Our fluid mechanics group studies how microscopic algae swim where viscosity outweighs inertia. We need a flagella-inspired soft robot: a tethered laboratory swimmer with four flexible arms that beat together, scaled up for a tank of glycerine. The arms should sweep tailward extended and return folded, slowly enough to film. It needs no steering and carries no payload.

Our own technicians will build three a year. Students will handle the robots daily, rinse them in warm water, and run them dry on the bench before each session, so each needs a stand. Supply and control stay outside the tank, at the end of a thin tether.

We have filament and resin printers, a laser cutter, a small lathe and mill, a casting bench and an electronics bench. Local firms supply machined parts, powder prints, moulded rubber and cut sheet, and catalogue parts arrive within days.

| Need | Target or limit |
|---|---|
| Body, without arms and tether | 150 mm long, 60 mm across at most |
| Circle swept by the arms, loose ends included | 300 mm at most |
| Mass, dry, without stand | 160 g at most |
| Fluid | glycerine, 1.26 g/cm³, 1.49 Pa s, indoors |
| Working depth | 0.3 m |
| Trim | hangs neutral and level |
| Supply | 6 V, 1.2 W at most |
| One whole beat | 12 s at most |
| Reynolds number, on arm width and tip speed | below 1 |
| Net advance | at least 5 mm a beat |
| Finger push on an arm, 40 mm from the body's axis and parallel to it | 10 N without damage |
| Life before an arm needs new parts | 10,000 beats |
| Materials and bought parts, without bench electronics | €150 each |

---

**1. What thick fluid demands**

Below a Reynolds number of 1, a stroke that retraces its own shapes gains next to nothing. The arms must pass through different shapes going out and coming back. At 0.3 m the pressure is only 1260 × 9.81 × 0.3 = 3.7 kPa, so sealing is a matter of detail, not of thick walls.

**2. One motor for four arms**

Four motors would allow steering, which nobody asks for. Three more motors, each with its housing and coupling at about 15 g, would take the swimmer from 125 to 170 g, over the limit. They would also add tether wires and cost. One N20 gear motor (6 V, 100 rpm) therefore drives everything.

A winch could pull tendons but could not also push the arms' roots. A lead screw with a carriage does both: four couplers swing four root levers like umbrella ribs, and the same carriage pulls the tendons.

**3. Arms that fold on one path and open on another**

A cast silicone arm needs a mould and has no definite straight position. I choose a chain of five ABS segments and four links, with hinges 9 and 8 mm apart in turn. Tabs stop it when straight; the root stops at 100°. It flexes only at its hinges, so the group must still be asked whether this counts as soft.

Tendons run 7.5 mm above the hinges and straighten the chain. Cut rubber bands curl it, with about 1.8 N in each span when it is straight. On release the band from the body has most leverage at the root, so the arm sweeps back straight and then folds at its second link. On the pull the root opens first and the arm returns folded.

The carriage pays out 21 mm, and the lever's 44° swing frees 3.75 × 0.77 = 2.9 mm at the sheave. Together, 23.9 / 7.5 = 3.2 rad, or 183°: the root's 100° and about 82° of fold.

Reach is 15 mm to the pivot, 27 to the root hinge and 81 to the tip: 123 mm. With 2.6 mm knots the circle is 251 mm. A sixth segment adds 34 mm, which leaves only 7 mm a side beyond the knots for the wires' loose ends.

**4. Screw, carriage and motor torque**

The screw is 8 mm across with 2.5 mm pitch. Its lead angle is atan(2.5 / (π × 6.9)) = 6.6°, so greased ABS at a friction of about 0.15 holds without power or brake.

- **Need:** the pull is estimated at 7 N on average and 14 N at most; I rate the carriage at 20 N. At an estimated 1.1 N mm per newton plus 5 N mm for the seal, that is 27 N mm, a thin margin still to be tested.
- **Available:** 30 N mm with the current held to 0.15 A.
- **Thrust:** a PTFE washer under the head's roof takes that of the pull, and the motor can's neck the push back from the nose ledge. The screw's socket slides on the hub, so the gearbox carries none.
- **Rotation:** prongs on two 3 mm rails stop the carriage turning. Ledges at the rail ends set the 21 mm stroke.

One stroke is 21 / 2.5 = 8.4 turns: 5.6 s pulling at about 90 rpm and 5.3 s releasing.

**5. Levers that survive a finger**

A 10 N push acts 25 mm outside the lever's pivot. At the soft end the coupler has only 12.6 mm of leverage, so it carries 10 × 25 / 12.6 = 20 N. A strip 3.8 × 2.4 mm and 29 mm long buckles at π² × 2000 × 4.4 / 29² = 103 N. At 1.6 mm thick it would buckle at 30 N, too little margin for a printed part.

The arms stand 30° either side of the parting plane. Each pivot dowel then ends 0.6 mm inside that plane, so it slides in from there and the other half shuts it in.

**6. Keeping one thing dry**

Sealing the whole box would mean a gasket round a long printed seam, and filament prints seep. I let the box flood and seal only the motor, in a resin-printed can with a glued lid and potted leads. A 5 × 1 mm O-ring on a brass hub runs in the can's 6.7 mm neck: radial room 0.85 mm, so 15% squeeze. The hub's bore is blind, so nothing leaks along the shaft.

**7. A flooded body in two halves**

Can, screw and head stack on one axis, giving 126 mm. The body splits lengthwise, so the finished drive lies in sideways. Two M4 screws go into brass inserts. Flood holes and slits let air out and the warm rinse through. How long the grease on thread, rails, washer and O-ring survives daily rinsing isn't shown; a trial must set the regreasing interval and, since the O-ring can't be reached without breaking open the glued can, the can's service life.

Three closed-cell foam blocks lie under the face that is uppermost in the tank. Squeezed in place they displace about 4.8 cm³, or 6.1 g of glycerine, against some 5.9 g of sinking weight. The two in the head can be trimmed through the windows.

**8. Tendons, tether and reversal**

Each tendon is one 28 AWG wire in FEP, doubled under the carriage so that both runs share the load. Its 0.05 mm strands bend over a 6.6 mm sheave at 0.05 / 7.5 = 0.7% strain; a solid 0.32 mm core would see 4.3%.

The two motor leads are knotted inside the wall, which keeps tether pull off the solder tags. No sensor goes aboard. The bench bridge reports the current step when the carriage meets a ledge, and the controller reverses. The ledge then takes about (30 − 5) / 1.1 = 23 N, and the tendons are spared.

**Making three a year**

No tooling pays at this volume.

- **Body halves:** ABS, printed solid, seam down; pin seats drilled from the seam.
- **Screw and carriage:** ABS, thread upright, 0.1 mm layers.
- **Levers, couplers, links:** ABS, printed lying down so that layers follow the load; eyes drilled or cut to size.
- **Segments:** ABS, belly down, so pocket walls stand upright; both cheeks drilled in line.
- **Stand:** ABS, on its foot.
- **Can and lid:** resin; the seal bore is reamed.
- **Hub:** turned brass with milled flats.
- **Coupler pins and sheaves:** turned acetal.
- **Floats:** cut foam sheet.
- **Bought:** motor, O-ring, stainless pins, E-clips, washer, inserts, screws, bands, wire, capacitor, connector.

**Assembly and service**

1. Fit inserts and locating pins. Put sheaves, levers and dowels into the rear half.
2. Solder the capacitor to the motor and fit the hub with its O-ring. Thread and solder the leads, close the can and pot it.
3. Add screw, carriage, inner coupler pins and washer; double the tendons through the carriage.
4. Lay the drive in the rear half. Fit the floats in the front half, then its sheaves, levers and dowels; close and screw.
5. Draw each inner pin back, insert its coupler, then pin and clip both ends.
6. Pin up the chains and fix them to the levers. With the carriage on its tail stop, knot the tendons and twist them until each chain is just straight. Cut the loose ends to 15 mm from the arm's tip.
7. Tie the bands and run dry beats on the stand.

To open the body, free the front couplers the same way and unknot the front arms' tendons. A hinge pin comes out only after the floor of its hole is drilled through.

**Check against the brief**

| Target | Verdict |
|---|---|
| Body 150 × 60 mm | Met: 126 long, 48 from the box's front to the head's back, and under 52 across in any direction |
| Swept circle 300 mm | Met: arms alone 251 mm, and 2 × (123 + 15) = 276 mm if a 15 mm wire end stands straight out; a 32 mm end would make it 310 mm. The sixth segment under Advance needs the ends shorter still |
| Mass 160 g | To be tested: 125 g allowed for; printed solid it may reach an estimated 143 g |
| Depth 0.3 m in glycerine | To be tested: seal and potting |
| Neutral and level | To be tested; about 6° of nod expected in a beat |
| 6 V, 1.2 W | Met: 0.9 W running, 1.2 W for 0.1 s at reversal |
| Beat 12 s | To be tested; estimate 10.9 s |
| Reynolds number below 1 | To be tested; the root turns 100° in 2.6 s, so 1260 × 0.053 × 0.016 / 1.49 = 0.7; a sixth segment lengthens the arm from 81 to 98 mm and makes this 0.9 |
| Advance 5 mm | Missed on the estimate of 3 to 5 mm, which is still to be tested. Before release each arm needs a sixth segment and link, not yet in the model that follows, with wire ends cut to 7 mm beyond the knots; whether that gives 5 mm, and what it asks of bands, floats, motor and mass, must be worked out first |
| Finger push 10 N | To be tested; by calculation the coupler takes 20 N against 103 N and the lever stays below 22 MPa |
| 10,000 beats | To be tested: tendons and bands |
| €150 | Not costed; served by one motor, printed ABS and office rubber bands, but the whole parts list, with its 42 knurled pins, must be priced before release |

The main weakness is the beat itself. The tendon sets only the sum of the bends, and the bands and hinge friction decide how they are shared. That stays open: before release all four arms must be filmed in glycerine, and if any folds out of turn, its bands' tension or tying points must change.

design.py (build123d, millimetres) builds the pieces and their assembly, and ends with product, the parts list, where each made piece names the folder of its shop programs. Its other words: bodies: what moves as one, the first standing still; joins: how the copies of a body hold; joints: a tree, each at 0 in the pose drawn; stops: copies that meet at the end of a range; loops: pins that close a linkage; couples: gears, screws, belts and cables; springs: their two ends; cables: drawn only; order: each copy with the way it comes from, and how far; show: about six seconds of the product at work; in_place: wound, tied or threaded where it sits; yearly: how many are made in a year; spec: the ratings, loads, sizes and flows of such a product; lead: screwed in along its way; drives: what moves each axis; tools: tool points with their payload; balances: it walks, flies, swims or balances. Part 1 of 2:

FILE: design.py
"""Four-flagella cable-driven swimming robot, printed in ABS, standing on its bench post.

A gear motor turns a lead screw. Its carriage swings four root levers through couplers and pulls the
tendons that straighten the four jointed flagella; rubber bands from the motor box sweep them back when the tendons pay out.
"""

import functools
import math

from build123d import *


# Body. Z runs from the tail boss to the nose; the halves part on y = 0.
BODY_L = 126
DECK_Z = 51  # top of the motor box
BOX_Z = 5  # its underside
BOX_R = 15  # round behind, square in front
BOX_FRONT = 25
BOX_BEVEL = 7
BOX_EDGE = 1.5
HEAD_R, HEAD_Z = 23, 89  # the head at its widest
TIP_R = 2
NOSE = [(1, BODY_L - 0.3), (7.2, 121.7), (13.3, 115.4), (18, 109)]  # radius, height
FLANK = [(21.1, 101.5), (HEAD_R, HEAD_Z), (22.3, 82), (20.4, 76.5), (18.1, 71), (16.3, 64), (15.3, 57), (BOX_R, DECK_Z)]
WALL = 2.4
ROOF_Z = FLANK[0][1]  # ceiling of the hollow head
POST_W = 8.4  # front and rear posts
SHIELD = [(POST_W / 2, 69), (12.6, 77), (16.4, 88.5)]  # edge of the head beside a window: x, height
SHIELD_Y = 14.8  # the shields' edges are cut back to here, inside
SIDE_POST = [(3, 63), (4.2, 79), (8.5, SHIELD[-1][1])]  # edge of a side post: y, height
SLOT_W, SLOT_TOP_Z, SLOT_BACK_R = 6.2, 110.2, 15.8  # lever slots
SLOT_IN, SLOT_ROUND = 8.5, 5  # their inner end steers a tendon that is pushed up round its sheave
RELIEF_W, RELIEF_H = 10.2, 32  # hollow in the side posts' inner corners, where the forks' clips pass
EYELET_D, EYELET_SET = 2.4, 4  # the bands are tied through the box's top edge
SLIT_Z, SLIT_H, SLIT_L, SLIT_DEPTH = (26, 34), 1, 6, 4.4  # flooding slits beside the seam
BOSS_D = 10  # tail boss
BOSS_BACK = 13

# Housing screws: ISO 7045 M4 in heat-set inserts
SCREW_D, SCREW_HOLE, SCREW_HEAD_D, SCREW_HEAD_H, COUNTERBORE = 4, 4.5, 8, 3.1, 8.3
HEAD_SCREW_Z, HEAD_SCREW_SEAT, HEAD_SCREW_L = 111, 12, 20  # length
TAIL_SCREW_Z, TAIL_SCREW_SEAT, TAIL_SCREW_L = BOSS_D / 2, 22, 30  # length
INSERT_D, INSERT_L, INSERT_HOLE_L = 5, 8, 9.5

# Pins of 2 mm: knurled at one end for the hinges and the seam, plain ISO 2338 dowels for the lever pivots
PIN_D, PIN_L, PIN_TIP = 2, 12, 0.2
KNURL_D, KNURL_L, KNURL_RIBS = 2.15, 3, 10
PIVOT_L, SPOT_D = 16, 2.5  # a pivot, which stands 4.9 in each wall of its slot, and the spot face of its seat
PIN_FREE, PIN_SLIP = 2.2, 2.1  # holes that turn on a pin and slip over it; a knurl bites into a hole of PIN_D
PIN_ROOM = 0.6  # under a pin's end
LEAD_IN = 0.3  # chamfer at the mouths of bores, pockets and forks
SEAM_PINS = [(0, 117), (10.5, 44)]  # x, height
SEAM_PIN_IN = 6  # the length that stands in the rear half

# Gear motor N20: 12 x 10 gearbox, 3 mm D shaft
MOTOR_W, MOTOR_H, MOTOR_GEARS, MOTOR_CAN = 12, 10, 9, 15
MOTOR_SHAFT, MOTOR_FLAT, MOTOR_SHAFT_L = 3, 2.5, 10
MOTOR_BOSS, MOTOR_BOSS_H, MOTOR_HOLES = 4, 0.8, 9
TAG_X, TAG_T, TAG_W, TAG_L = 4, 0.4, 1.8, 3  # solder tags
MOTOR_Z = 41  # the gearbox's face
MOTOR_END_Z = MOTOR_Z - MOTOR_GEARS - MOTOR_CAN
CAP_W, CAP_T, CAP_LEG, CAP_DROP = 4, 2.4, 0.5, 2  # 100 nF across the tags

# The can that keeps the motor dry. Its lid and the two leads are set in epoxy
MOTOR_PLAY, CAN_WALL, CAN_DEPTH = 0.15, 1.2, 30
CAN_IN = MOTOR_W + 2 * MOTOR_PLAY, MOTOR_H + 2 * MOTOR_PLAY
CAN_OUT = CAN_IN[0] + 2 * CAN_WALL, CAN_IN[1] + 2 * CAN_WALL
GLAND_D, GLAND_BORE, GLAND_H = 9, 6.7, 7.8  # the neck in which the seal runs
LID_T, LID_RIM, LID_WALL, LID_GAP, LID_POST_W = 1.2, 1.5, 1.2, 0.1, 6  # its two posts keep the motor forward
CAN_Z = MOTOR_Z - CAN_DEPTH - LID_T

# Drive hub: an ISO 4026 set screw holds it on the flat of the N20's shaft, and its own flats turn the lead screw
HUB_D, HUB_L, HUB_Z = 6.5, 10.8, MOTOR_Z + 1
HUB_BORE, HUB_BORE_L = 3.05, 9.6  # blind, so that nothing leaks along the shaft
HUB_AF, HUB_FLAT_L = 4.7, 4.5
GRUB_D, GRUB_L, GRUB_Z = 2, 2, 2
RING_BORE, RING_CORD = 5, 1  # greased NBR O-ring: squeezed 15%, in a groove that it fills to 71%
RING_GROOVE_W, RING_Z = 1.3, 4.6

# Inside of the box: one room, which floods
SEAT_PLAY = 0.2  # round the can and the screw's collar
BOX_WALL, FLOOR_Z, CEILING_Z = 2, 10.8, 40.6
LOFT_W = 6  # in front of the can, the room reaches up to the deck
FLOOD_D, FLOOD_X, FLOOD_Y = 4.5, 9, -20.8  # two holes in the floor, flush with the front wall, so that all air gets out

# Motor leads
LEAD_D, LEAD_HOLE, LEAD_WAY = 1, 1.2, 1.4  # its hole in the can, and its groove in the seam
LEAD_Z = 14.5
SPLICE_D, SPLICE_L, SPLICE_WAYS = 5.5, 6, 2
SPLICE_AT, SPLICE_TILT, TETHER_L = (-29.5, 3, 26), 58, 15

# Floats, out of one 60 x 40 sheet. They lie under the front face, which is uppermost in the tank, and lift the 5.9 g that
# the flooded robot weighs in glycerine of 1.26 g/cm3. They right it with 1 N mm and trim it level over a beat, in which
# it nods by some 6 degrees. The head's two are reached through the windows, and are shortened or changed to trim it
FLOAT_T, FLOAT_R, FLOAT_SQUEEZE = 6, 1, 1
SILL_W, SILL_H = 10, 1.8  # between the flood holes
BOX_FLOAT = 2 * (BOX_R - BOX_WALL) + FLOAT_SQUEEZE, CEILING_Z - FLOOR_Z - SILL_H + FLOAT_SQUEEZE  # it lines the front wall, squeezed between walls, sill and ceiling
BOX_FLOAT_Y = BOX_WALL + FLOAT_T - BOX_FRONT  # its inner face
HEAD_FLOAT, HEAD_FLOAT_X, HEAD_FLOAT_SEAT = (4.5, 10), 6.3, 4  # each is squeezed into a socket in the roof

# Lead screw and carriage, inside the cage
THREAD_D, PITCH, THREAD_DEPTH, THREAD_FLAT = 8, 2.5, 1.1, 0.3
THREAD_PLAY = 0.35  # on the radius
WASHER_BORE, WASHER_D, WASHER_T, END_PLAY = 4.3, 9, 0.8, 0.2
SHAFT_L, SHAFT_Z = 53, MOTOR_Z + GLAND_H + END_PLAY
COLLAR_D, COLLAR_H, COLLAR_CONE = GLAND_D, 4.6, 1.9  # it runs in the deck
SOCKET_FIT, SOCKET_L = 0.25, 4.2  # the socket slides on the hub, so no thrust reaches the gearbox
JOURNAL_D, JOURNAL_BORE, JOURNAL_L, JOURNAL_ROOM = 4, 4.4, 2.7, 0.8
THRUST_D, THRUST_Z = 10, SHAFT_Z + SHAFT_L - JOURNAL_L  # the boss under the roof that bears the washer
THREAD_END = THRUST_Z - END_PLAY - WASHER_T - SHAFT_Z
NUT_AF, NUT_CORNERS, NUT_BELOW, NUT_ABOVE = 16, 17.6, 4.2, 5.4  # below and above the fork eyes
FORK_R, FORK_W, FORK_GAP, EYE_D = 15.5, 5.6, 3, 8.4
ANCHOR_R, ANCHOR_D = 6.3, 1.5  # tendon holes
STROKE, STIFF = 21, 12.5
RAIL_W, RAIL_Y, RAIL_PLAY = 3, 9.6, 0.25  # rails behind the front and rear posts take the screw's torque
PRONG_W, PRONG_Y, LEDGE_H = 2, 12, 3  # the carriage's prongs run on them, from one ledge to the other
GUIDE_W = RAIL_W + 2 * (RAIL_PLAY + PRONG_W)
RPM = 100

# Root linkage
ARM_SPREAD = 30  # either side of the seam
ARMS = (-ARM_SPREAD, ARM_SPREAD, 180 - ARM_SPREAD, 180 + ARM_SPREAD)
PIVOT_R, PIVOT_Z = 15, 105.5
SHEAVE_D, SHEAVE_W, SHEAVE_PLAY = 8, 2.8, 0.3  # on each pivot, in the lever's forked hub, it turns the tendons into the head
TREAD_D, TREAD_W = 6.6, 1.9
LEVER_W, LEVER_H, LEVER_HUB = FORK_W, 4.2, 4.8
LEVER_EYE, LEVER_ROOT, KINK = (22, -6.5), (26.5, 4.5), 60  # from the pivot, along and above the bar
LEVER_TAB_W = 7.6
NECK, NECK_L = 4.8, 6.8  # the first segment's web meets its underside at the root's full bend
HITCH_H, HITCH_L = 1.2, 4  # room there for the band's hitch
COUPLER_L, COUPLER_W, COUPLER_EYE = 29, 3.8, 7.2
COUPLER_T = 2.4
LEVER_SWING, COUPLER_SWING = (-45, 45), (-28, 3)  # what slots and forks allow: the lever from radial, the coupler from its place
PEG_HOLE, PEG_FREE, PEG_D = 4, 4.1, 3.9  # the coupler pins slip through forks and couplers
PEG_HEAD_D, PEG_HEAD_H, PEG_PLAY, PEG_END = 5.2, 0.8, 0.1, 0.8
CLIP_BORE, CLIP_D, CLIP_T, CLIP_GROOVE_W = 2.3, 6, 0.6, 0.65  # DIN 6799 E-clip
CLIP_Z = FORK_W + PEG_PLAY
PEG_L = CLIP_Z + CLIP_GROOVE_W + PEG_END
PEG_BACK = PEG_L - (FORK_W - COUPLER_T) / 2 + PEG_PLAY  # so far a pin is drawn back to let its coupler in

# Flagellum
SEGMENTS = 5
SEG_L, SEG_W, SEG_END_W = 16.8, 16, 13.4
SEG_TOP, SEG_BELLY = 5.5, 5  # above and below the hinge pins
BELLY_R, FLANK_R = 6.5, 2.2
SEG_PINS, LINK_L = 9, 8  # together, the chain's pitch
POCKET_W, POCKET_TOP, POCKET_MOUTH, POCKET_FLARE, WEB = 6.4, 3.2, 8.8, 2, 2.4
LINK_W, LINK_D, LINK_WAIST = 5.8, 5, 3.6
ROOT_BEND, LINK_BEND = 100, 45  # from straight: the root hinge's stop, and each eye of a fully folded link
TAB_W, TAB_T, TAB_TOP = 9.5, 2, 9.6
GUIDE_D, GUIDE_Y, GUIDE_Z = 2, 1.6, 7.5
PIN_SUNK, PIN_MOUTH_D = 0.4, 3.8  # toward the rear flank
BAND_SLOT_W, BAND_SLOT_H, BAND_Z = 3.8, 1.5, -3.2  # the band is hitched through the first and the last segment's web
TENDON_D, KNOT_D, BAND_KNOT_D = 0.9, 2.6, 3.2
# A size 33 rubber band, 3.2 x 1.1, is cut open and tied at the box, the first segment and the tip. With the flagellum
# straight, its two spans are stretched by 55% and pull 1.8 N.
BAND_W, BAND_T = 2.6, 0.9  # as stretched
BOX_BAND_FREE, BELLY_BAND_FREE = 38, 42
TAILS = {0: (15, 85), 1: (15, 55)}  # loose tendon ends on the right-hand flagella: length, and how far they turn up

# Bench post
STAND_W, STAND_FRONT, STAND_BACK, STAND_H, STAND_R, STAND_WALL = 26, 27, 15, 40, 3, 1.4
STAND_LIP, STAND_LID, STAND_PLAY = 2.5, 6.6, 0.3
FOOT_D, FOOT_T, STAND_PEG_D, STAND_PEG_L = 52, 2.4, 4, 7
LIFT = STAND_H - BOX_Z

LEVER_ANGLE = 3
BENDS = [(98, 17, 1, 1, 1), (93, 15, 2, 1, 1), (90, 17, 2, 1, 1), (96, 6, 2, 1, 1)]

UP = Align.CENTER, Align.CENTER, Align.MIN
DOWN = Align.CENTER, Align.CENTER, Align.MAX
FLAT = Rot(90, 0, 0)  # turns z onto -y, the axis of the hinges


def ahead(start, length, degrees):
    """The point that lies so far from start, in that direction."""
    return start[0] + length * math.cos(math.radians(degrees)), start[1] + length * math.sin(math.radians(degrees))


def drilled(d, depth):
    """A drilled hole with its 118 degree point, from z = 0 down."""
    with BuildPart() as hole:
        with BuildSketch(Plane.XZ):
            Polygon((0, 0), (0, -depth - 0.3 * d), (d / 2, -depth), (d / 2, 0), align=None)
        revolve(axis=Axis.Z)
    return hole.part


def mouth(d):
    """The lead-in of a hole that runs from z = 0 down."""
    return Solid.make_cone(d / 2 - LEAD_IN, d / 2 + LEAD_IN, 2 * LEAD_IN, Plane.XY.offset(-2 * LEAD_IN))


def both_faces(place, width):
    """The two ends of a bore along the place's z, each looking out."""
    return [place * Rot(turn, 0, 0) * Pos(0, 0, width / 2) for turn in (0, 180)]


EYE_R, EYE_Z = ahead(ahead((PIVOT_R, PIVOT_Z), LEVER_EYE[0], LEVER_ANGLE), LEVER_EYE[1], LEVER_ANGLE + 90)
COUPLER_ANGLE = math.degrees(math.acos((EYE_R - FORK_R) / COUPLER_L))
CARRIAGE_Z = EYE_Z - COUPLER_L * math.sin(math.radians(COUPLER_ANGLE))
STIFF_Z = CARRIAGE_Z - STIFF
FRONT_ARMS, REAR_ARMS = [arm for arm in ARMS if not 0 < arm < 180], [arm for arm in ARMS if 0 < arm < 180]


def to_seam(arm):
    """Turns z along the hinges of a flagellum, toward the seam."""
    return Rot(math.copysign(90, math.sin(math.radians(2 * arm))), 0, 0)


def pivot_pin_place(arm):
    """The blind end of a lever's dowel; z points along it toward the seam, from which it goes in."""
    return Rot(0, 0, arm) * Pos(PIVOT_R, 0, PIVOT_Z) * to_seam(arm) * Pos(0, 0, -PIVOT_L / 2)


def eyelet_place(arm):
    """The box's top edge under a flagellum; x points outward, square to that edge."""
    if arm in REAR_ARMS:
        return Rot(0, 0, arm) * Pos(BOX_R, 0, DECK_Z)
    return Pos(0, -BOX_R * math.tan(math.radians(ARM_SPREAD)), DECK_Z) * Rot(0, 0, 0 if abs(arm) < 90 else 180) * Pos(BOX_R, 0, 0)


PIVOT_SPOT = PIVOT_L - PIN_TIP  # from the dowel's blind end to the spot face by the seam


@functools.cache
def hull():
    """Head, cage and motor box in one, before they are parted."""
    far = 2 * HEAD_R
    pocket = [size + 2 * SEAT_PLAY for size in (*CAN_OUT, MOTOR_Z + CAN_WALL - CAN_Z)]
    pocket_z = (MOTOR_Z + CAN_WALL + CAN_Z) / 2
    with BuildPart() as windows:
        with BuildSketch(Plane.XZ):
            with BuildLine():
                ThreePointArc(*SHIELD)
                Polyline(SHIELD[-1], (far, SHIELD[-1][1]), (far, DECK_Z), (POST_W / 2, DECK_Z), SHIELD[0])
            make_face()
        extrude(amount=-far)
        with Locations((POST_W / 2, 0, DECK_Z)):
            Box(far, SHIELD_Y, SHIELD[-1][1] - DECK_Z, align=Align.MIN)
        with BuildSketch(Plane.YZ):
            with BuildLine():
                Spline(*SIDE_POST, tangents=((0, 1), (1, 1)))
                Polyline(SIDE_POST[-1], (0, SIDE_POST[-1][1]), (0, DECK_Z), (SIDE_POST[0][0], DECK_Z), SIDE_POST[0])
            make_face()
        extrude(amount=2 * far, mode=Mode.SUBTRACT)
        mirror(about=Plane.XZ)
        mirror(about=Plane.YZ)

    with BuildPart() as slot:
        with BuildSketch(Plane.XZ) as side:
            foot = SHIELD[-1][1] - 4
            Polygon((SLOT_IN, foot), (far, foot), (far, BODY_L), (SLOT_BACK_R, BODY_L), (SLOT_BACK_R, SLOT_TOP_Z), (SLOT_IN, SLOT_TOP_Z), align=None)
            fillet(side.vertices().group_by(Axis.X)[0].sort_by(Axis.Y)[-1], SLOT_ROUND)
        extrude(amount=SLOT_W / 2, both=True)
        with BuildSketch(Plane.YZ.offset(FORK_R - EYE_D / 2)):
            with Locations((0, STIFF_Z)):
                Ellipse(RELIEF_W / 2, RELIEF_H / 2)
        extrude(amount=EYE_D)

    with BuildPart() as hollow:
        with BuildSketch(Plane.XZ):
            with BuildLine():
                inside = [(r - WALL, z) for r, z in FLANK]
                Spline(*inside)
                Polyline(inside[0], (0, ROOF_Z), (0, DECK_Z), inside[-1])
            make_face()
        revolve(axis=Axis.Z)
        with BuildSketch(Plane.XZ.offset(RAIL_Y)) as rail:  # a rail between two ledges, which are the carriage's stops
            low, high = STIFF_Z - NUT_BELOW, STIFF_Z + STROKE + NUT_ABOVE
            with Locations((0, low - LEDGE_H)):
                Rectangle(GUIDE_W, ROOF_Z, align=(Align.CENTER, Align.MIN))
            with Locations(*[(side * (RAIL_W + GUIDE_W) / 2, (low + high) / 2) for side in (-1, 1)]):
                Rectangle(GUIDE_W, high - low, mode=Mode.SUBTRACT)
        rails = extrude(amount=far, mode=Mode.SUBTRACT)
        mirror(rails, about=Plane.XZ, mode=Mode.SUBTRACT)
        with Locations((0, -SHIELD_Y, DECK_Z)):  # the front shield is flat inside, so that it keeps no air
            Box(far, far, BODY_L, align=(Align.CENTER, Align.MAX, Align.MIN), mode=Mode.SUBTRACT)
        with Locations((0, 0, THRUST_Z)):
            Cylinder(THRUST_D / 2, ROOF_Z - THRUST_Z, align=UP, mode=Mode.SUBTRACT)

    with BuildPart() as box:
        with BuildSketch(Plane.XY.offset(BOX_Z)):
            with BuildLine():
                ThreePointArc((BOX_R, 0), (0, BOX_R), (-BOX_R, 0))
                Polyline((-BOX_R, 0), (-BOX_R, -BOX_FRONT), (BOX_R, -BOX_FRONT), (BOX_R, 0))
            make_face()
        extrude(amount=DECK_Z - BOX_Z)
        chamfer(box.edges().group_by(Axis.Z)[-1].sort_by(Axis.Y)[0], BOX_BEVEL)
        chamfer(box.edges().filter_by(lambda e: e.center().Y < BOX_BEVEL + 1 - BOX_FRONT and abs(e.center().X) > 1 or e.center().Z < BOX_Z + 0.1), BOX_EDGE)

    with BuildPart() as room:
        with BuildSketch(Plane.XY.offset(FLOOR_Z)):
            r = BOX_R - BOX_WALL
            with BuildLine():
                ThreePointArc((r, 0), (0, r), (-r, 0))
                Polyline((-r, 0), (-r, BOX_WALL - BOX_FRONT), (r, BOX_WALL - BOX_FRONT), (r, 0))
            make_face()
        extrude(amount=CEILING_Z - FLOOR_Z)
        with Locations((0, BOX_FLOAT_Y + LOFT_W / 2, CEILING_Z)):
            Box(2 * r, LOFT_W, DECK_Z - BOX_WALL - CEILING_Z, align=UP)
        with Locations((0, BOX_FLOAT_Y - FLOAT_T / 2, FLOOR_Z)):
            Box(SILL_W, FLOAT_T, SILL_H, align=UP, mode=Mode.SUBTRACT)

    with BuildPart() as body:
        # Head and cage: one shell of revolution, opened by four windows and four slots
        with BuildSketch(Plane.XZ):
            with BuildLine():
                RadiusArc((0, BODY_L), NOSE[0], TIP_R)
                Spline(*NOSE, *FLANK)
                Polyline(FLANK[-1], (0, DECK_Z), (0, BODY_L))
            make_face()
        revolve(axis=Axis.Z)
        add(hollow.part, mode=Mode.SUBTRACT)
        add(windows.part, mode=Mode.SUBTRACT)
        with Locations(*[Rot(0, 0, arm) for arm in ARMS]):
            add(slot.part, mode=Mode.SUBTRACT)
        add(box.part)
        with BuildSketch(Plane.XZ.offset(-BOSS_BACK)):
            with Locations((0, TAIL_SCREW_Z)):
                Circle(BOSS_D / 2)
        extrude(amount=BOSS_BACK + BOX_FRONT)
        add(room.part, mode=Mode.SUBTRACT)
        # Dimples inside the shields, into which the inner coupler pins are drawn back
        with Locations(*[Rot(0, 0, arm) * Pos(FORK_R, 0, CARRIAGE_Z) * to_seam(arm) for arm in ARMS]):
            Cylinder(PEG_HEAD_D / 2 + LEAD_IN, FORK_W / 2 + PEG_HEAD_H + PEG_BACK + LEAD_IN, align=DOWN, mode=Mode.SUBTRACT)
        with Locations(*[eyelet_place(arm) * Pos(-EYELET_SET / 2, 0, -EYELET_SET / 2) * Rot(0, -45, 0) for arm in ARMS]):
            Cylinder(EYELET_D / 2, 2 * EYELET_SET + 1, mode=Mode.SUBTRACT)
        # The can's seats in floor and ceiling, the bore for its neck and the screw's collar, and the screw's journal bore
        with Locations((0, 0, pocket_z)):
            Box(*pocket, mode=Mode.SUBTRACT)
        with BuildSketch(Plane.XZ):  # their lead-in, in both halves
            with Locations((0, pocket_z)):
                Rectangle(pocket[0] + 2 * LEAD_IN, pocket[2] + 2 * LEAD_IN)
        extrude(amount=LEAD_IN, both=True, taper=45, mode=Mode.SUBTRACT)
        with Locations((0, 0, MOTOR_Z)):
            Cylinder(GLAND_D / 2 + SEAT_PLAY, DECK_Z - MOTOR_Z, align=UP, mode=Mode.SUBTRACT)
        with Locations((0, 0, THRUST_Z)):
            Cylinder(JOURNAL_BORE / 2, JOURNAL_L + JOURNAL_ROOM, align=UP, mode=Mode.SUBTRACT)
    return body.part


def pivot_seat():
    """It is drilled from a spot face in the seam, at z = 0. The other half's seat meets it at an angle, and so shuts the dowel in."""
    with BuildPart() as seat:
        add(drilled(PIN_SLIP, PIVOT_SPOT + PIN_ROOM))
        Cylinder(SPOT_D / 2, SPOT_D, align=UP)
    return seat.part


def seam_place(x, z, side):
    """A point of the parting face; z of the place points out of the front (side -1) or rear (1) half."""
    return Pos(x, 0, z) * Rot(90 * side, 0, 0)


def make_front_half():
    with BuildPart() as half:
        add(hull())
        split(bisect_by=Plane.XZ, keep=Keep.TOP)
        with Locations(*[pivot_pin_place(arm) * Pos(0, 0, PIVOT_SPOT) for arm in FRONT_ARMS]):
            add(pivot_seat(), mode=Mode.SUBTRACT)
        with Locations(*[(side * HEAD_FLOAT_X, FLOAT_T / 2 - SHIELD_Y, ROOF_Z) for side in (-1, 1)]):
            Box(HEAD_FLOAT[0] - FLOAT_SQUEEZE, FLOAT_T - FLOAT_SQUEEZE, HEAD_FLOAT_SEAT, align=UP, mode=Mode.SUBTRACT)
        with Locations(*[Pos(side * FLOOD_X, FLOOD_Y, BOX_Z) * Rot(180, 0, 0) for side in (-1, 1)]):
            Cylinder(FLOOD_D / 2, FLOOR_Z - BOX_Z, align=DOWN, mode=Mode.SUBTRACT)
            add(mouth(FLOOD_D), mode=Mode.SUBTRACT)
        for z, seat in (HEAD_SCREW_Z, HEAD_SCREW_SEAT), (TAIL_SCREW_Z, TAIL_SCREW_SEAT):
            with Locations(Pos(0, -seat, z) * Rot(90, 0, 0)):
                Cylinder(COUNTERBORE / 2, BOX_FRONT, align=UP, mode=Mode.SUBTRACT)
                Cylinder(SCREW_HOLE / 2, seat, align=DOWN, mode=Mode.SUBTRACT)
        with Locations(*[seam_place(x, z, -1) for x, z in SEAM_PINS]):
            add(drilled(PIN_SLIP, PIN_L - SEAM_PIN_IN + PIN_ROOM), mode=Mode.SUBTRACT)
            add(mouth(PIN_SLIP), mode=Mode.SUBTRACT)
    return half.part


def make_rear_half():
    with BuildPart() as half:
        add(hull())
        split(bisect_by=Plane.XZ, keep=Keep.BOTTOM)
        with Locations(*[pivot_pin_place(arm) * Pos(0, 0, PIVOT_SPOT) for arm in REAR_ARMS]):
            add(pivot_seat(), mode=Mode.SUBTRACT)
        with BuildSketch(Plane.XZ):  # grooves for the two leads
            with Locations((BOX_R, LEAD_Z), (-BOX_R, LEAD_Z)):
                Rectangle(2 * SLIT_DEPTH, LEAD_WAY)
        extrude(amount=-LEAD_WAY, mode=Mode.SUBTRACT)
        with BuildSketch(Plane.XZ):  # flooding slits
            with Locations(*[(side * BOX_R, z) for side in (-1, 1) for z in SLIT_Z]):
                Rectangle(2 * SLIT_DEPTH, SLIT_H)
        extrude(amount=-SLIT_L, mode=Mode.SUBTRACT)
        with Locations(*[seam_place(0, z, 1) for z in (HEAD_SCREW_Z, TAIL_SCREW_Z)]):
            Cylinder(INSERT_D / 2, INSERT_HOLE_L, align=DOWN, mode=Mode.SUBTRACT)
            add(mouth(INSERT_D), mode=Mode.SUBTRACT)
        with Locations(*[seam_place(x, z, 1) for x, z in SEAM_PINS]):
            add(drilled(PIN_D, SEAM_PIN_IN + PIN_ROOM), mode=Mode.SUBTRACT)
            add(mouth(PIN_D), mode=Mode.SUBTRACT)
    return half.part


def thread(play, turns):
    """A right-handed threaded rod from z = 0 up; its groove passes +x at every whole pitch."""
    r = THREAD_D / 2 + play
    past = 0.1
    rim = THREAD_FLAT / 2 + (PITCH / 2 - THREAD_FLAT) * (1 + past / THREAD_DEPTH)
    with BuildPart() as groove:
        with BuildLine() as path:
            Helix(PITCH, PITCH, r)
        with BuildSketch(Plane.XZ):
            Polygon((r - THREAD_DEPTH, -THREAD_FLAT / 2), (r + past, -rim), (r + past, rim), (r - THREAD_DEPTH, THREAD_FLAT / 2), align=None)
        sweep(path=path.line, is_frenet=True)
    with BuildPart() as rod:
        Cylinder(r, turns * PITCH, rotation=(0, 0, 90), align=UP)
        for turn in range(-1, turns + 1):
            with Locations((0, 0, turn * PITCH)):
                add(groove.part, mode=Mode.SUBTRACT)
    return rod.part


def make_lead_screw():
    root = THREAD_D / 2 - THREAD_DEPTH
    rod = thread(0, math.ceil(THREAD_END / PITCH))
    with BuildPart() as screw:
        add(rod)
        with BuildSketch(Plane.XZ):  # the thread ends in a lead-in, on which the thrust washer lies
            Polygon((0, THREAD_END), (root + LEAD_IN, THREAD_END), (root + LEAD_IN + PITCH, THREAD_END - PITCH), (THREAD_D, SHAFT_L), (0, SHAFT_L), align=None)
        revolve(axis=Axis.Z, mode=Mode.SUBTRACT)
        with BuildSketch(Plane.XZ):  # collar at the foot, journal at the nose
            Polygon((0, 0), (COLLAR_D / 2, 0), (COLLAR_D / 2, COLLAR_H), (root - LEAD_IN, COLLAR_H + COLLAR_CONE), (0, COLLAR_H + COLLAR_CONE), align=None)
            Polygon((0, THREAD_END), (JOURNAL_D / 2, THREAD_END), (JOURNAL_D / 2, SHAFT_L - LEAD_IN), (JOURNAL_D / 2 - LEAD_IN, SHAFT_L), (0, SHAFT_L), align=None)
        revolve(axis=Axis.Z)
        for play, depth, taper in (SOCKET_FIT, SOCKET_L, 0), (SOCKET_FIT + 2 * LEAD_IN, LEAD_IN, 45):  # the hub's socket and its lead-in
            with BuildSketch():
                Circle((HUB_D + play) / 2)
                Rectangle(HUB_AF + play, 2 * HUB_D, mode=Mode.INTERSECT)
            extrude(amount=depth, taper=taper, mode=Mode.SUBTRACT)
    return screw.part


def make_drive_hub():
    """The mouth of its bore is at z = 0."""
    with BuildPart() as hub:
        Cylinder(HUB_D / 2, HUB_L, align=UP)
        chamfer(hub.edges().filter_by(GeomType.CIRCLE), LEAD_IN)
        with BuildSketch(Plane.XY.offset(RING_Z)):
            Circle(HUB_D)
            Circle(RING_BORE / 2, mode=Mode.SUBTRACT)
        extrude(amount=RING_GROOVE_W / 2, both=True, mode=Mode.SUBTRACT)
        with Locations(*[(side * (HUB_AF + HUB_D) / 2, 0, HUB_L) for side in (-1, 1)]):
            Box(HUB_D, HUB_D, HUB_FLAT_L, align=DOWN, mode=Mode.SUBTRACT)
        with Locations(Rot(180, 0, 0)):
            Cylinder(HUB_BORE / 2, HUB_BORE_L, align=DOWN, mode=Mode.SUBTRACT)
            add(mouth(HUB_BORE), mode=Mode.SUBTRACT)
        with Locations(Pos(0, 0, GRUB_Z) * FLAT):
            Cylinder(GRUB_D / 2, HUB_D, align=DOWN, mode=Mode.SUBTRACT)
    return hub.part


def make_motor_can():
    """The seat of the gearbox's face lies on z = 0."""
    with BuildPart() as can:
        with BuildSketch(Plane.XY.offset(CAN_WALL)):
            RectangleRounded(*CAN_OUT, CAN_WALL)
        extrude(amount=-CAN_WALL - CAN_DEPTH)
        Cylinder(GLAND_D / 2, GLAND_H, align=UP)
        Box(*CAN_IN, CAN_DEPTH, align=DOWN, mode=Mode.SUBTRACT)
        with BuildSketch(Plane.XY.offset(-CAN_DEPTH)):
            Rectangle(*[size + 2 * LEAD_IN for size in CAN_IN])
        extrude(amount=LEAD_IN, taper=45, mode=Mode.SUBTRACT)
        Cylinder(GLAND_BORE / 2, GLAND_H, align=UP, mode=Mode.SUBTRACT)
        Cone(GLAND_BORE / 2 + LEAD_IN, GLAND_BORE / 2, 3 * LEAD_IN, align=UP, mode=Mode.SUBTRACT)  # a gentle lead-in for the O-ring
        with Locations(Pos(0, 0, LEAD_Z - MOTOR_Z) * Rot(0, 90, 0)):
            Cylinder(LEAD_HOLE / 2, CAN_OUT[0], mode=Mode.SUBTRACT)
    return can.part


def make_can_lid():
    """Its flange lies under z = 0."""
    spigot = [size - 2 * LID_GAP for size in CAN_IN]
    with BuildPart() as lid:
        with BuildSketch():
            RectangleRounded(*CAN_OUT, CAN_WALL)
        extrude(amount=-LID_T)
        Box(*spigot, LID_RIM, align=UP)
        post = CAN_DEPTH - MOTOR_GEARS - MOTOR_CAN - LID_GAP
        Box(LID_POST_W, spigot[1], post, align=UP)
        chamfer(lid.edges().filter_by(Axis.X).group_by(Axis.Z)[-1], LEAD_IN)
        Box(*[size - 2 * LID_WALL for size in spigot], post, align=UP, mode=Mode.SUBTRACT)
    return lid.part


NUT_TURNS_BELOW = 2  # whole pitches from the start of the nut's thread up to the fork eyes


def make_carriage():
    """The origin is on the axis, level with the fork eyes."""
    with BuildPart() as fork:
        with BuildSketch(Plane.XZ):
            with Locations((FORK_R, 0)):
                Circle(EYE_D / 2)
                Rectangle(FORK_R - NUT_AF / 2 + 1, EYE_D, align=(Align.MAX, Align.CENTER))
                Circle(PEG_HOLE / 2, mode=Mode.SUBTRACT)
        extrude(amount=FORK_W / 2, both=True)
        with Locations((FORK_R, 0, 0)):
            Box(EYE_D + 2, FORK_GAP, 2 * EYE_D, mode=Mode.SUBTRACT)
        with Locations(*both_faces(Pos(FORK_R, 0, 0) * FLAT, FORK_W)):
            add(mouth(PEG_HOLE), mode=Mode.SUBTRACT)
    tap = thread(THREAD_PLAY, 2 * NUT_TURNS_BELOW + 1)
    with BuildPart() as carriage:
        with BuildSketch(Plane.XY.offset(-NUT_BELOW)):
            RegularPolygon(NUT_AF / 2, 6, major_radius=False)
            Circle(NUT_CORNERS / 2, mode=Mode.INTERSECT)
        extrude(amount=NUT_BELOW + NUT_ABOVE)
        with BuildSketch(Plane.XY.offset(-NUT_BELOW)) as prongs:  # a pair either side of each rail
            with Locations((0, NUT_AF / 2)):
                Rectangle(GUIDE_W, 2 * (PRONG_Y - NUT_AF / 2))
                Rectangle(RAIL_W + 2 * RAIL_PLAY, PRONG_Y, align=(Align.CENTER, Align.MIN), mode=Mode.SUBTRACT)
            chamfer(prongs.vertices().group_by(Axis.Y)[-1], LEAD_IN)
            mirror(about=Plane.XZ)
        extrude(amount=NUT_BELOW + NUT_ABOVE)
        with Locations(*[Rot(0, 0, arm) for arm in ARMS]):
            add(fork.part)
        with Locations(*[Rot(0, 0, arm) * Pos(ANCHOR_R, side * GUIDE_Y, 0) for arm in ARMS for side in (-1, 1)]):
            Cylinder(ANCHOR_D / 2, 4 * NUT_ABOVE, mode=Mode.SUBTRACT)
        with Locations((0, 0, -NUT_TURNS_BELOW * PITCH)):
            add(tap, mode=Mode.SUBTRACT)
        wide, narrow = THREAD_D / 2 + THREAD_PLAY + LEAD_IN, THREAD_D / 2 - THREAD_DEPTH
        with Locations(*both_faces(Pos(0, 0, (NUT_ABOVE - NUT_BELOW) / 2), NUT_ABOVE + NUT_BELOW)):  # countersinks blunt the thread's ends
            Cone(narrow, wide, wide - narrow, align=DOWN, mode=Mode.SUBTRACT)
    return carriage.part


# Where a segment's end face stands when the flagellum is straight; the lever's tab meets it there.
FACE = (SEG_L - SEG_PINS) / 2
TAB_FOOT = ahead(LEVER_ROOT, -(LINK_L - FACE), KINK)
LEVER_TAB = Pos(TAB_FOOT[0], 0, TAB_FOOT[1]) * Rot(0, -KINK, 0)


def make_root_lever():
    """The origin is the pivot; the bar runs along x."""
    chin = ahead(LEVER_ROOT, NECK / 2, KINK - 90)
    heel = ahead(chin, -NECK_L, KINK)
    with BuildPart() as lever:
        with BuildSketch(Plane.XZ):
            Circle(LEVER_HUB / 2)
            sill = ahead(TAB_FOOT, GUIDE_Z - GUIDE_D / 2 - LEAD_IN, KINK + 90)  # just under the tendon guides
            knee = ahead(sill, (LEVER_H / 2 - sill[1]) / math.sin(math.radians(KINK)), KINK)
            throat = LEVER_EYE[0] - COUPLER_EYE / 2
            Polygon((0, -LEVER_H / 2), (throat, -LEVER_H / 2), (throat, LEVER_EYE[1]), (heel[0], LEVER_EYE[1]), heel, TAB_FOOT, sill, knee, (0, LEVER_H / 2), align=None)
            with Locations(LEVER_EYE):
                Circle(EYE_D / 2)
            with Locations(chin):
                Rectangle(NECK_L, NECK, rotation=KINK, align=(Align.MAX, Align.MIN))
        extrude(amount=LEVER_W / 2, both=True)
        with Locations(Pos(LEVER_ROOT[0], 0, LEVER_ROOT[1]) * Rot(90, 0, 0)):  # eye for the first segment
            Cylinder(LINK_D / 2, LINK_W)
            Cylinder(PIN_FREE / 2, LINK_W, mode=Mode.SUBTRACT)
        with Locations(LEVER_TAB * Pos(0, 0, POCKET_TOP)):  # tendon guide and straight stop
            Box(TAB_T, LEVER_TAB_W, TAB_TOP - POCKET_TOP, align=(Align.MAX, Align.CENTER, Align.MIN))
        with Locations(*[LEVER_TAB * Pos(0, side * GUIDE_Y, GUIDE_Z) * Rot(0, 90, 0) for side in (-1, 1)]):
            Cylinder(GUIDE_D / 2, TAB_T, align=DOWN, mode=Mode.SUBTRACT)
            add(mouth(GUIDE_D), mode=Mode.SUBTRACT)
        with BuildSketch(Plane.XZ):  # fork for the coupler, which runs on under the neck as room for the band's hitch
            with Locations(heel):
                Rectangle(2 * HITCH_L, 2 * HITCH_H, rotation=KINK)
            with Locations(ahead(LEVER_EYE, COUPLER_EYE / 2 + LEAD_IN, 90)):
                Rectangle(2 * EYE_D, 2 * EYE_D, align=(Align.CENTER, Align.MAX))
        extrude(amount=FORK_GAP / 2, both=True, mode=Mode.SUBTRACT)
        with BuildSketch(Plane.XZ):
            Circle(PIN_FREE / 2)
            with Locations(LEVER_EYE):
                Circle(PEG_HOLE / 2)
        extrude(amount=LEVER_W, both=True, mode=Mode.SUBTRACT)
        for (x, z), d, width in ((0, 0), PIN_FREE, LEVER_W), (LEVER_EYE, PEG_HOLE, LEVER_W), (LEVER_ROOT, PIN_FREE, LINK_W):
            with Locations(*both_faces(Pos(x, 0, z) * FLAT, width)):
                add(mouth(d), mode=Mode.SUBTRACT)
        with BuildSketch(Plane.XZ):  # fork for the sheave
            Circle(SHEAVE_D / 2 + SHEAVE_PLAY + LEAD_IN)
        extrude(amount=SHEAVE_W / 2 + SHEAVE_PLAY, both=True, mode=Mode.SUBTRACT)
    return lever.part


def make_tendon_sheave():
    with BuildPart() as sheave:
        Cylinder(SHEAVE_D / 2, SHEAVE_W)
        Cylinder(SHEAVE_D / 2, TREAD_W, mode=Mode.SUBTRACT)
        Cylinder(TREAD_D / 2, TREAD_W)
        Hole(PIN_SLIP / 2)
        with Locations(*both_faces(Pos(), SHEAVE_W)):
            add(mouth(PIN_SLIP), mode=Mode.SUBTRACT)
    return sheave.part


def make_coupler():
    with BuildPart() as coupler:
        with BuildSketch():
            Rectangle(COUPLER_L, COUPLER_W, align=(Align.MIN, Align.CENTER))
            with Locations((0, 0), (COUPLER_L, 0)):
                Circle(COUPLER_EYE / 2)
                Circle(PEG_FREE / 2, mode=Mode.SUBTRACT)
        extrude(amount=COUPLER_T / 2, both=True)
        with Locations(*both_faces(Pos(), COUPLER_T), *both_faces(Pos(COUPLER_L, 0, 0), COUPLER_T)):
            add(mouth(PEG_FREE), mode=Mode.SUBTRACT)
    return coupler.part


def make_coupler_pin():
    """Its head lies under z = 0. The groove is for a DIN 6799 E-clip."""
    with BuildPart() as pin:
        Cylinder(PEG_D / 2, PEG_L, align=UP)
        chamfer(pin.edges().group_by(Axis.Z)[-1], LEAD_IN)
        Cylinder(PEG_HEAD_D / 2, PEG_HEAD_H, align=DOWN)
        with BuildSketch(Plane.XY.offset(CLIP_Z)):
            Circle(PEG_D)
            Circle(CLIP_BORE / 2, mode=Mode.SUBTRACT)
        extrude(amount=CLIP_GROOVE_W, mode=Mode.SUBTRACT)
    return pin.part


SEG_HOLE_L = SEG_W / 2 + PIN_L / 2 - PIN_SUNK  # a hinge pin is pressed home to the end of its hole


def make_segment():
    """The origin lies between the hinge pins; x runs along the flagellum, the tendons lie above.
    To change a pin, the floor of its hole is drilled through and the pin punched out."""
    with BuildPart() as segment:
        with BuildSketch(Plane.XZ) as side:
            with Locations((0, SEG_TOP)):
                Rectangle(SEG_L, SEG_TOP + SEG_BELLY, align=(Align.CENTER, Align.MAX))
            fillet(side.vertices().group_by(Axis.Y)[0], BELLY_R)
        extrude(amount=SEG_W, both=True)
        with BuildSketch():  # barrelled flanks
            with BuildLine():
                for end in (-1, 1):
                    ThreePointArc((-SEG_L / 2, end * SEG_END_W / 2), (0, end * SEG_W / 2), (SEG_L / 2, end * SEG_END_W / 2))
                    Polyline((end * SEG_L / 2, -SEG_END_W / 2), (end * SEG_L, 0), (end * SEG_L / 2, SEG_END_W / 2))
            make_face()
        extrude(amount=SEG_W, both=True, mode=Mode.INTERSECT)
        fillet(segment.edges().filter_by(lambda e: abs(e.center().Y) > SEG_W / 4), FLANK_R)
        with Locations(*[(end * (SEG_L - TAB_T) / 2, 0, POCKET_TOP) for end in (-1, 1)]):  # tendon guides and straight stops
            Box(TAB_T, TAB_W, TAB_TOP - POCKET_TOP, align=UP)
        with BuildSketch(Plane.XY.offset(POCKET_TOP)):  # link pockets either side of the web
            flare = SEG_L / 2 - POCKET_FLARE
            edge = [(WEB / 2, POCKET_W / 2), (flare, POCKET_W / 2), (SEG_L / 2, POCKET_MOUTH / 2)]
            Polygon(*[(x, -y) for x, y in edge], *edge[::-1], align=None)
            mirror(about=Plane.YZ)
        extrude(amount=-SEG_W, mode=Mode.SUBTRACT)
        with BuildSketch(Plane.YZ):
            with Locations((-GUIDE_Y, GUIDE_Z), (GUIDE_Y, GUIDE_Z)):
                Circle(GUIDE_D / 2)
        extrude(amount=SEG_L, both=True, mode=Mode.SUBTRACT)
        with Locations(*[face for side in (-1, 1) for face in both_faces(Pos(0, side * GUIDE_Y, GUIDE_Z) * Rot(0, 90, 0), SEG_L)]):
            add(mouth(GUIDE_D), mode=Mode.SUBTRACT)
        with Locations((0, 0, BAND_Z)):
            Box(WEB, BAND_SLOT_W, BAND_SLOT_H, mode=Mode.SUBTRACT)
        with Locations(*[Pos(end * SEG_PINS / 2, SEG_W / 2, 0) * Rot(-90, 0, 0) for end in (-1, 1)]):
            add(drilled(PIN_D, SEG_HOLE_L), mode=Mode.SUBTRACT)
            Cone(PIN_D / 2, PIN_MOUTH_D / 2, (PIN_MOUTH_D - PIN_D) / 2, align=DOWN, mode=Mode.SUBTRACT)
        with Locations(*[Pos(end * SEG_PINS / 2, -POCKET_W / 2, 0) * Rot(-90, 0, 0) for end in (-1, 1)]):  # lead-in of the far cheek
            add(mouth(PIN_D), mode=Mode.SUBTRACT)
    return segment.part


def make_link():
    with BuildPart() as link:
        with BuildSketch() as outline:
            Rectangle(LINK_L, LINK_WAIST, align=(Align.MIN, Align.CENTER))
            with Locations((0, 0), (LINK_L, 0)):
                Circle(LINK_D / 2)
            fillet(outline.vertices().filter_by(lambda v: 0 < v.X < LINK_L and abs(v.Y) > 1), LINK_WAIST)
            with Locations((0, 0), (LINK_L, 0)):
                Circle(PIN_FREE / 2, mode=Mode.SUBTRACT)
        extrude(amount=LINK_W / 2, both=True)
        with Locations(*both_faces(Pos(), LINK_W), *both_faces(Pos(LINK_L, 0, 0), LINK_W)):
            add(mouth(PIN_FREE), mode=Mode.SUBTRACT)
    return link.part


def foam_block(width, depth):
    with BuildPart() as block:
        with BuildSketch():
            RectangleRounded(width, depth, FLOAT_R)
        extrude(amount=FLOAT_T)
    return block.part


def make_box_float():
    return foam_block(*BOX_FLOAT)


def make_head_float():
    return foam_block(*HEAD_FLOAT)


def make_bench_post():
    middle = Plane(origin=(0, (STAND_BACK - STAND_FRONT) / 2, 0))
    with BuildPart() as post:
        with BuildSketch(middle):
            RectangleRounded(STAND_W, STAND_BACK + STAND_FRONT, STAND_R)
        extrude(amount=STAND_H)
        with BuildSketch(middle):
            Circle(FOOT_D / 2)
        extrude(amount=FOOT_T)
        with BuildSketch(middle):
            RectangleRounded(STAND_W - 2 * STAND_WALL, STAND_BACK + STAND_FRONT - 2 * STAND_WALL, STAND_R - STAND_WALL)
        extrude(amount=STAND_H - STAND_LID, mode=Mode.SUBTRACT)
        with Locations((-FLOOD_X, FLOOD_Y, STAND_H), (FLOOD_X, FLOOD_Y, STAND_H)):  # pegs for the flood holes
            Cylinder(STAND_PEG_D / 2, STAND_PEG_L, align=UP)
        chamfer(post.edges().group_by(Axis.Z)[-1], 2 * LEAD_IN)
        with BuildSketch(Plane.XZ.offset(-BOSS_BACK - STAND_PLAY)):  # cradle for the tail boss
            with Locations((0, LIFT + TAIL_SCREW_Z)):
                Circle(BOSS_D / 2 + STAND_PLAY)
        extrude(amount=BOSS_BACK + BOX_FRONT + 2 * STAND_PLAY, mode=Mode.SUBTRACT)
        with Locations((0, BOX_EDGE - BOX_FRONT, LIFT + STAND_LIP)):  # low lip under the tail screw
            Box(STAND_W, STAND_FRONT, STAND_H, align=(Align.CENTER, Align.MAX, Align.MIN), mode=Mode.SUBTRACT)
    return post.part


# Bought parts


def make_gear_motor():
    """N20: the gearbox's face lies on z = 0."""
    end = -MOTOR_GEARS - MOTOR_CAN
    with BuildPart() as motor:
        Box(MOTOR_W, MOTOR_H, 1.5, align=DOWN)
        with Locations((0, 0, 1 - MOTOR_GEARS)):
            Box(MOTOR_W, MOTOR_H, 1, align=DOWN)
        with Locations(*[(side * (MOTOR_W / 2 - 1.1), side * (1.1 - MOTOR_H / 2), -0.5) for side in (-1, 1)]):
            Cylinder(1, MOTOR_GEARS - 1, align=DOWN)  # posts between the plates
        with Locations((-1.8, -1.8, 0.8 - MOTOR_GEARS)):
            Cylinder(2.9, 3.2, align=UP)  # a middle gear
        Cylinder(MOTOR_BOSS / 2, MOTOR_BOSS_H, align=UP)
        Cylinder(MOTOR_SHAFT / 2 + 0.03, 4, mode=Mode.SUBTRACT)
        with Locations((-MOTOR_HOLES / 2, 0, 0), (MOTOR_HOLES / 2, 0, 0)):
            Cylinder(0.8, 4, mode=Mode.SUBTRACT)
        with BuildSketch(Plane.XY.offset(-MOTOR_GEARS)):
            Circle(MOTOR_W / 2)
            Rectangle(MOTOR_W + 1, MOTOR_H, mode=Mode.INTERSECT)
        extrude(amount=-MOTOR_CAN)
        with Locations((0, 0, end)):
            Cylinder(2.5, 1, align=DOWN)  # rear bearing
        with Locations((-TAG_X, 0, end), (TAG_X, 0, end)):
            Box(TAG_T, TAG_W, TAG_L, align=DOWN)
    return motor.part


def make_gear_motor_shaft():
    with BuildPart() as shaft:
        with Locations((0, 0, -4.5)):
            Cylinder(MOTOR_SHAFT / 2, MOTOR_SHAFT_L + 4.5, align=UP)
        with Locations((0, MOTOR_FLAT - MOTOR_SHAFT / 2, MOTOR_BOSS_H + 0.2)):
            Box(MOTOR_SHAFT, MOTOR_SHAFT, MOTOR_SHAFT_L, align=(Align.CENTER, Align.MIN, Align.MIN), mode=Mode.SUBTRACT)
        with BuildSketch(Plane.XY.offset(-4.5)):
            Circle(3.3)
            with PolarLocations(3.5, 22):
                Rectangle(0.9, 0.5)  # teeth of the last gear
        extrude(amount=2.8)
    return shaft.part


def make_shaft_seal():
    with BuildPart() as ring:
        Torus((RING_BORE + RING_CORD) / 2, RING_CORD / 2)
    return ring.part


def make_set_screw():
    with BuildPart() as screw:
        Cylinder(GRUB_D / 2, GRUB_L, align=DOWN)
        chamfer(screw.edges().group_by(Axis.Z)[0], GRUB_D / 8)
        with BuildSketch():
            RegularPolygon(0.45, 6, major_radius=False)  # for a 0.9 key
        extrude(amount=-0.8, mode=Mode.SUBTRACT)
    return screw.part


def make_pin_clip():
    """It opens toward +x."""
    with BuildPart() as clip:
        with BuildSketch():
            Circle(CLIP_D / 2)
            Circle(CLIP_BORE / 2, mode=Mode.SUBTRACT)
            Rectangle(CLIP_D, 0.85 * CLIP_BORE, align=(Align.MIN, Align.CENTER), mode=Mode.SUBTRACT)
        extrude(amount=CLIP_T)
    return clip.part


def band_span(length):
    """A span of rubber band from z = 0 up; its width lies along x."""
    with BuildPart() as span:
        Box(BAND_W, BAND_T, length, align=UP)
    return span.part


def make_box_band():
    return band_span(max((end - start).length for start, end in BOX_SPANS))


def make_belly_band():
    return band_span(max((end - start).length for start, end in BELLY_SPANS))


def make_capacitor():
    """Its legs reach up to z = 0, between the motor's tags."""
    leg = TAG_X - TAG_T / 2 - CAP_LEG / 2
    with BuildPart() as capacitor:
        with Locations((0, 0, -CAP_DROP)):
            Box(CAP_W, CAP_T, CAP_W)
            fillet(capacitor.edges(), CAP_T / 3)
            Box(2 * leg + CAP_LEG, CAP_LEG, CAP_LEG)
        with Locations((-leg, 0, 0), (leg, 0, 0)):
            Box(CAP_LEG, CAP_LEG, CAP_DROP, align=DOWN)
    return capacitor.part


def make_splice():
    """A two-way plug and socket; the leads pass along x."""
    with BuildPart() as splice:
        Cylinder(SPLICE_D / 2, SPLICE_L, rotation=(0, 90, 0))
        fillet(splice.edges().filter_by(GeomType.CIRCLE), SPLICE_D / 6)
        with Locations((0, 0, -SPLICE_WAYS / 2), (0, 0, SPLICE_WAYS / 2)):
            Cylinder(LEAD_D / 2 + 0.05, SPLICE_L, rotation=(0, 90, 0), mode=Mode.SUBTRACT)
    return splice.part


def make_pivot_pin():
    with BuildPart() as dowel:
        Cylinder(PIN_D / 2, PIVOT_L, align=UP)
        chamfer(dowel.edges().filter_by(GeomType.CIRCLE), PIN_TIP)
    return dowel.part


def make_knurled_pin():
    """The knurled end is at z = 0."""
    with BuildPart() as pin:
        Cylinder(PIN_D / 2, PIN_L, align=UP)
        chamfer(pin.edges().filter_by(GeomType.CIRCLE), PIN_TIP)
        with BuildSketch(Plane.XY.offset(2 * PIN_TIP)):
            with PolarLocations(KNURL_D / 2 - PIN_TIP, KNURL_RIBS):
                RegularPolygon(PIN_TIP, 4)
        extrude(amount=KNURL_L - 2 * PIN_TIP)
    return pin.part


def make_thrust_washer():
    with BuildPart() as washer:
        Cylinder(WASHER_D / 2, WASHER_T, align=UP)
        Hole(WASHER_BORE / 2)
    return washer.part


def make_insert():
    with BuildPart() as insert:
        Cylinder(INSERT_D / 2, INSERT_L, align=DOWN)
        Hole(SCREW_D / 2)
    return insert.part


def pan_head_screw(length):
    r = SCREW_HEAD_D / 2
    with BuildPart() as screw:
        with BuildSketch(Plane.XZ):
            with BuildLine():
                Polyline((0, SCREW_HEAD_H), (0, -length), (SCREW_D / 2 - 0.45, -length), (SCREW_D / 2, 0.45 - length), (SCREW_D / 2, 0), (r, 0), (r, 1.3))
                RadiusArc((r, 1.3), (r - 1.6, SCREW_HEAD_H), -2)
                Line((r - 1.6, SCREW_HEAD_H), (0, SCREW_HEAD_H))
            make_face()
        revolve(axis=Axis.Z)
        for plane in Plane.XZ, Plane.YZ:  # cross recess
            with BuildSketch(plane):
                Polygon((-2.2, SCREW_HEAD_H), (-0.7, 0.7), (0.7, 0.7), (2.2, SCREW_HEAD_H), align=None)
            extrude(amount=0.5, both=True, mode=Mode.SUBTRACT)
    return screw.part


def make_head_screw():
    return pan_head_screw(HEAD_SCREW_L)


def make_tail_screw():
    return pan_head_screw(TAIL_SCREW_L)


# Places. In each flagellum's plane x is outward and y is the axis of all its hinges.

BODY = Pos(0, 0, LIFT)
SCREW_TURN = Rot(0, 0, -360 * (CARRIAGE_Z - SHAFT_Z) / PITCH % 360)  # the two threads in step
HUB = BODY * Pos(0, 0, HUB_Z) * SCREW_TURN

PLANES = [BODY * Rot(0, 0, arm) for arm in ARMS]
LEVERS = [plane * Pos(PIVOT_R, 0, PIVOT_Z) * Rot(0, -LEVER_ANGLE, 0) for plane in PLANES]
COUPLERS = [plane * Pos(FORK_R, 0, CARRIAGE_Z) * Rot(0, -COUPLER_ANGLE, 0) for plane in PLANES]
OPEN_FLANK = [Rot(0, 0, 0 if abs(arm) < 90 else 180) for arm in ARMS]  # all pin holes face the rear


def chain(lever, bends):
    """The places of a flagellum's segments, and of its links by their inner eyes. Both eyes of a link share its bend."""
    segments, links = [lever * Pos(LEVER_ROOT[0], 0, LEVER_ROOT[1]) * Rot(0, bends[0] - KINK, 0) * Pos(SEG_PINS / 2, 0, 0)], []
    for bend in bends[1:]:
        links.append(segments[-1] * Pos(SEG_PINS / 2, 0, 0) * Rot(0, bend / 2, 0))
        segments.append(links[-1] * Pos(LINK_L, 0, 0) * Rot(0, bend / 2, 0) * Pos(SEG_PINS / 2, 0, 0))
    return segments, links


CHAINS = [chain(lever, bends) for lever, bends in zip(LEVERS, BENDS)]

SEGMENT_PLACES = [(place, flank) for (segments, _), flank in zip(CHAINS, OPEN_FLANK) for place in segments]
HINGE_PINS = [place * Pos(end * SEG_PINS / 2, 0, 0) * flank * Pos(0, PIN_SUNK + PIN_L / 2, 0) * FLAT for place, flank in SEGMENT_PLACES for end in (-1, 1)]
FORK_EYES = (FORK_R, 0, CARRIAGE_Z), (EYE_R, 0, EYE_Z)
COUPLER_PINS = [plane * Pos(eye) * to_seam(arm) * Pos(0, 0, -FORK_W / 2) for plane, arm in zip(PLANES, ARMS) for eye in FORK_EYES]
HITCH = (WEB + BAND_T) / 2, -SEG_BELLY - BAND_T / 2  # at a web's lower corner
HITCHES = [(segments[0] * Pos(HITCH[0], 0, HITCH[1])).position for segments, _ in CHAINS]
BOX_SPANS = [(hitch, (BODY * eyelet_place(arm) * Pos(BAND_T / 2, 0, 0)).position) for hitch, arm in zip(HITCHES, ARMS)]
BELLY_SPANS = [(hitch, (segments[-1] * Pos(-HITCH[0], 0, HITCH[1])).position) for hitch, (segments, _) in zip(HITCHES, CHAINS)]


def span_places(spans):
    return [Location(Plane(start, plane.y_axis.direction, end - start)) for (start, end), plane in zip(spans, PLANES)]


HEAD_FLOATS = [BODY * Pos(side * HEAD_FLOAT_X, FLOAT_T - SHIELD_Y, ROOF_Z + HEAD_FLOAT_SEAT - HEAD_FLOAT[1] / 2) for side in (-1, 1)]
SPLICE = BODY * Pos(SPLICE_AT) * Rot(0, SPLICE_TILT, 0)

if __name__ == "__main__":
    lever, coupler, coupler_pin, segment, link = make_root_lever(), make_coupler(), make_coupler_pin(), make_segment(), make_link()
    sheave, pin, pivot, clip, insert = make_tendon_sheave(), make_knurled_pin(), make_pivot_pin(), make_pin_clip(), make_insert()
    assembly = Compound(children=[
        BODY * make_rear_half(),  # Rear half-1
        BODY * make_front_half(),  # Front half-1
        make_bench_post(),  # Bench post-1
        BODY * Pos(0, 0, MOTOR_Z) * make_gear_motor(),  # Gear motor-1
        BODY * Pos(0, 0, MOTOR_Z) * SCREW_TURN * make_gear_motor_shaft(),  # Gear motor shaft-1
        BODY * Pos(0, 0, MOTOR_END_Z - TAG_L / 2) * make_capacitor(),  # Suppression capacitor-1
        BODY * Pos(0, 0, MOTOR_Z) * make_motor_can(),  # Motor can-1
        BODY * Pos(0, 0, CAN_Z + LID_T) * make_can_lid(),  # Can lid-1
        HUB * make_drive_hub(),  # Drive hub-1
        HUB * Pos(0, MOTOR_FLAT - MOTOR_SHAFT / 2 + GRUB_L, GRUB_Z) * Rot(-90, 0, 0) * make_set_screw(),  # Set screw-1
        HUB * Pos(0, 0, RING_Z) * make_shaft_seal(),  # Shaft seal-1
        SPLICE * make_splice(),  # Tether connector-1
        BODY * Pos(0, 0, SHAFT_Z) * SCREW_TURN * make_lead_screw(),  # Lead screw-1
        BODY * Pos(0, 0, SHAFT_Z + THREAD_END) * make_thrust_washer(),  # Thrust washer-1
        BODY * Pos(0, 0, CARRIAGE_Z) * make_carriage(),  # Carriage-1
        *[place * lever for place in LEVERS],  # Root lever
        *[place * FLAT * sheave for place in LEVERS],  # Tendon sheave
        *[place * FLAT * coupler for place in COUPLERS],  # Coupler
        *[place * coupler_pin for place in COUPLER_PINS],  # Coupler pin
        *[place * Pos(0, 0, CLIP_Z) * Rot(0, 0, 180) * clip for place in COUPLER_PINS],  # Pin clip
        *[place * flank * segment for place, flank in SEGMENT_PLACES],  # Segment
        *[place * FLAT * link for _, links in CHAINS for place in links],  # Link
        *[place * pin for place in HINGE_PINS],  # Hinge pin
        *[BODY * pivot_pin_place(arm) * pivot for arm in ARMS],  # Pivot pin
        *[BODY * seam_place(x, z, 1) * Pos(0, 0, -SEAM_PIN_IN) * pin for x, z in SEAM_PINS],  # Locating pin
        *[BODY * seam_place(0, z, 1) * insert for z in (HEAD_SCREW_Z, TAIL_SCREW_Z)],  # Insert
        BODY * Pos(0, -HEAD_SCREW_SEAT, HEAD_SCREW_Z) * FLAT * Rot(0, 0, 35) * make_head_screw(),  # Head screw-1
        BODY * Pos(0, -TAIL_SCREW_SEAT, TAIL_SCREW_Z) * FLAT * make_tail_screw(),  # Tail screw-1
        BODY * Pos(0, BOX_FLOAT_Y, (FLOOR_Z + SILL_H + CEILING_Z) / 2) * FLAT * make_box_float(),  # Box float-1
        *[place * FLAT * make_head_float() for place in HEAD_FLOATS],  # Head float
        *[place * make_box_band() for place in span_places(BOX_SPANS)],  # Box band
        *[place * make_belly_band() for place in span_places(BELLY_SPANS)],  # Belly band
    ])


def spot(place, x=0, y=0, z=0):
    return [round(v, 4) for v in (place * Pos(x, y, z)).position]


def way(place, x=0, y=0, z=0):
    return [round(v, 6) for v in (place * Pos(x, y, z)).position - place.position]


def copies(piece, count, i=0):
    """The names of the i-th lot of so many copies."""
    return [f"{piece}-{count * i + k + 1}" for k in range(count)]


def hinge(name, on, at, i, **words):
    return {"name": name, "type": "hinge", "on": on, "moves": name, "at": at, "axis": way(PLANES[i], y=1), **words}


# Mechanism. One stroke is 8.4 turns of the screw, 21 mm from ledge to ledge. Thread, rails, washer and O-ring are greased.
# The pull asks 7 N of the carriage on average and 14 N at most. At 1.1 N mm a newton, and 5 N mm for the seal, that is
# 13 and 20 of the motor's 30 N mm (27 at the rated 20 N), and the pull takes 5.6 s at 90 rpm, the release 5.3 s.

SOFT_END, STIFF_END = 360 * (STIFF - STROKE) / PITCH, 360 * STIFF / PITCH
HALF = ["Rear half-1" if arm in REAR_ARMS else "Front half-1" for arm in ARMS]
TENDON_R = (TREAD_D + TENDON_D) / 2

bodies = {
    "body": ["Rear half-1"],
    "lead screw": ["Lead screw-1", "Gear motor shaft-1", "Drive hub-1", "Set screw-1", "Shaft seal-1", "Thrust washer-1"],
    "carriage": ["Carriage-1"],
}
joints = [
    {"name": "screw", "type": "hinge", "on": "body", "moves": "lead screw", "at": spot(BODY, z=SHAFT_Z), "axis": [0, 0, 1], "range": [SOFT_END, STIFF_END]},
    {"name": "carriage", "type": "slide", "on": "body", "moves": "carriage", "at": spot(BODY, z=CARRIAGE_Z), "axis": [0, 0, 1], "range": [-STIFF, STROKE - STIFF]},
]
stops = [{"joint": "carriage", "at": end, "between": ["Carriage-1", "Rear half-1"]} for end in (-STIFF, STROKE - STIFF)]
couples = [{"follows": "carriage", "drive": "screw", "ratio": -PITCH / 360, "between": ["Carriage-1", "Lead screw-1"]}]
joins = [["Suppression capacitor-1", "Gear motor-1", "solder"], ["Can lid-1", "Motor can-1", "glue"], ["Rear half-1", "Bench post-1", "rests"]]
joins += [[name, "Rear half-1", "press"] for name in copies("Insert", 2)]
joins += [[name, "Rear half-1", "press"] for name in copies("Locating pin", 2)]
joins += [[name, "Front half-1", "press"] for name in ("Box float-1", *copies("Head float", 2))]
loops, springs, chain_hinges = [], [], []
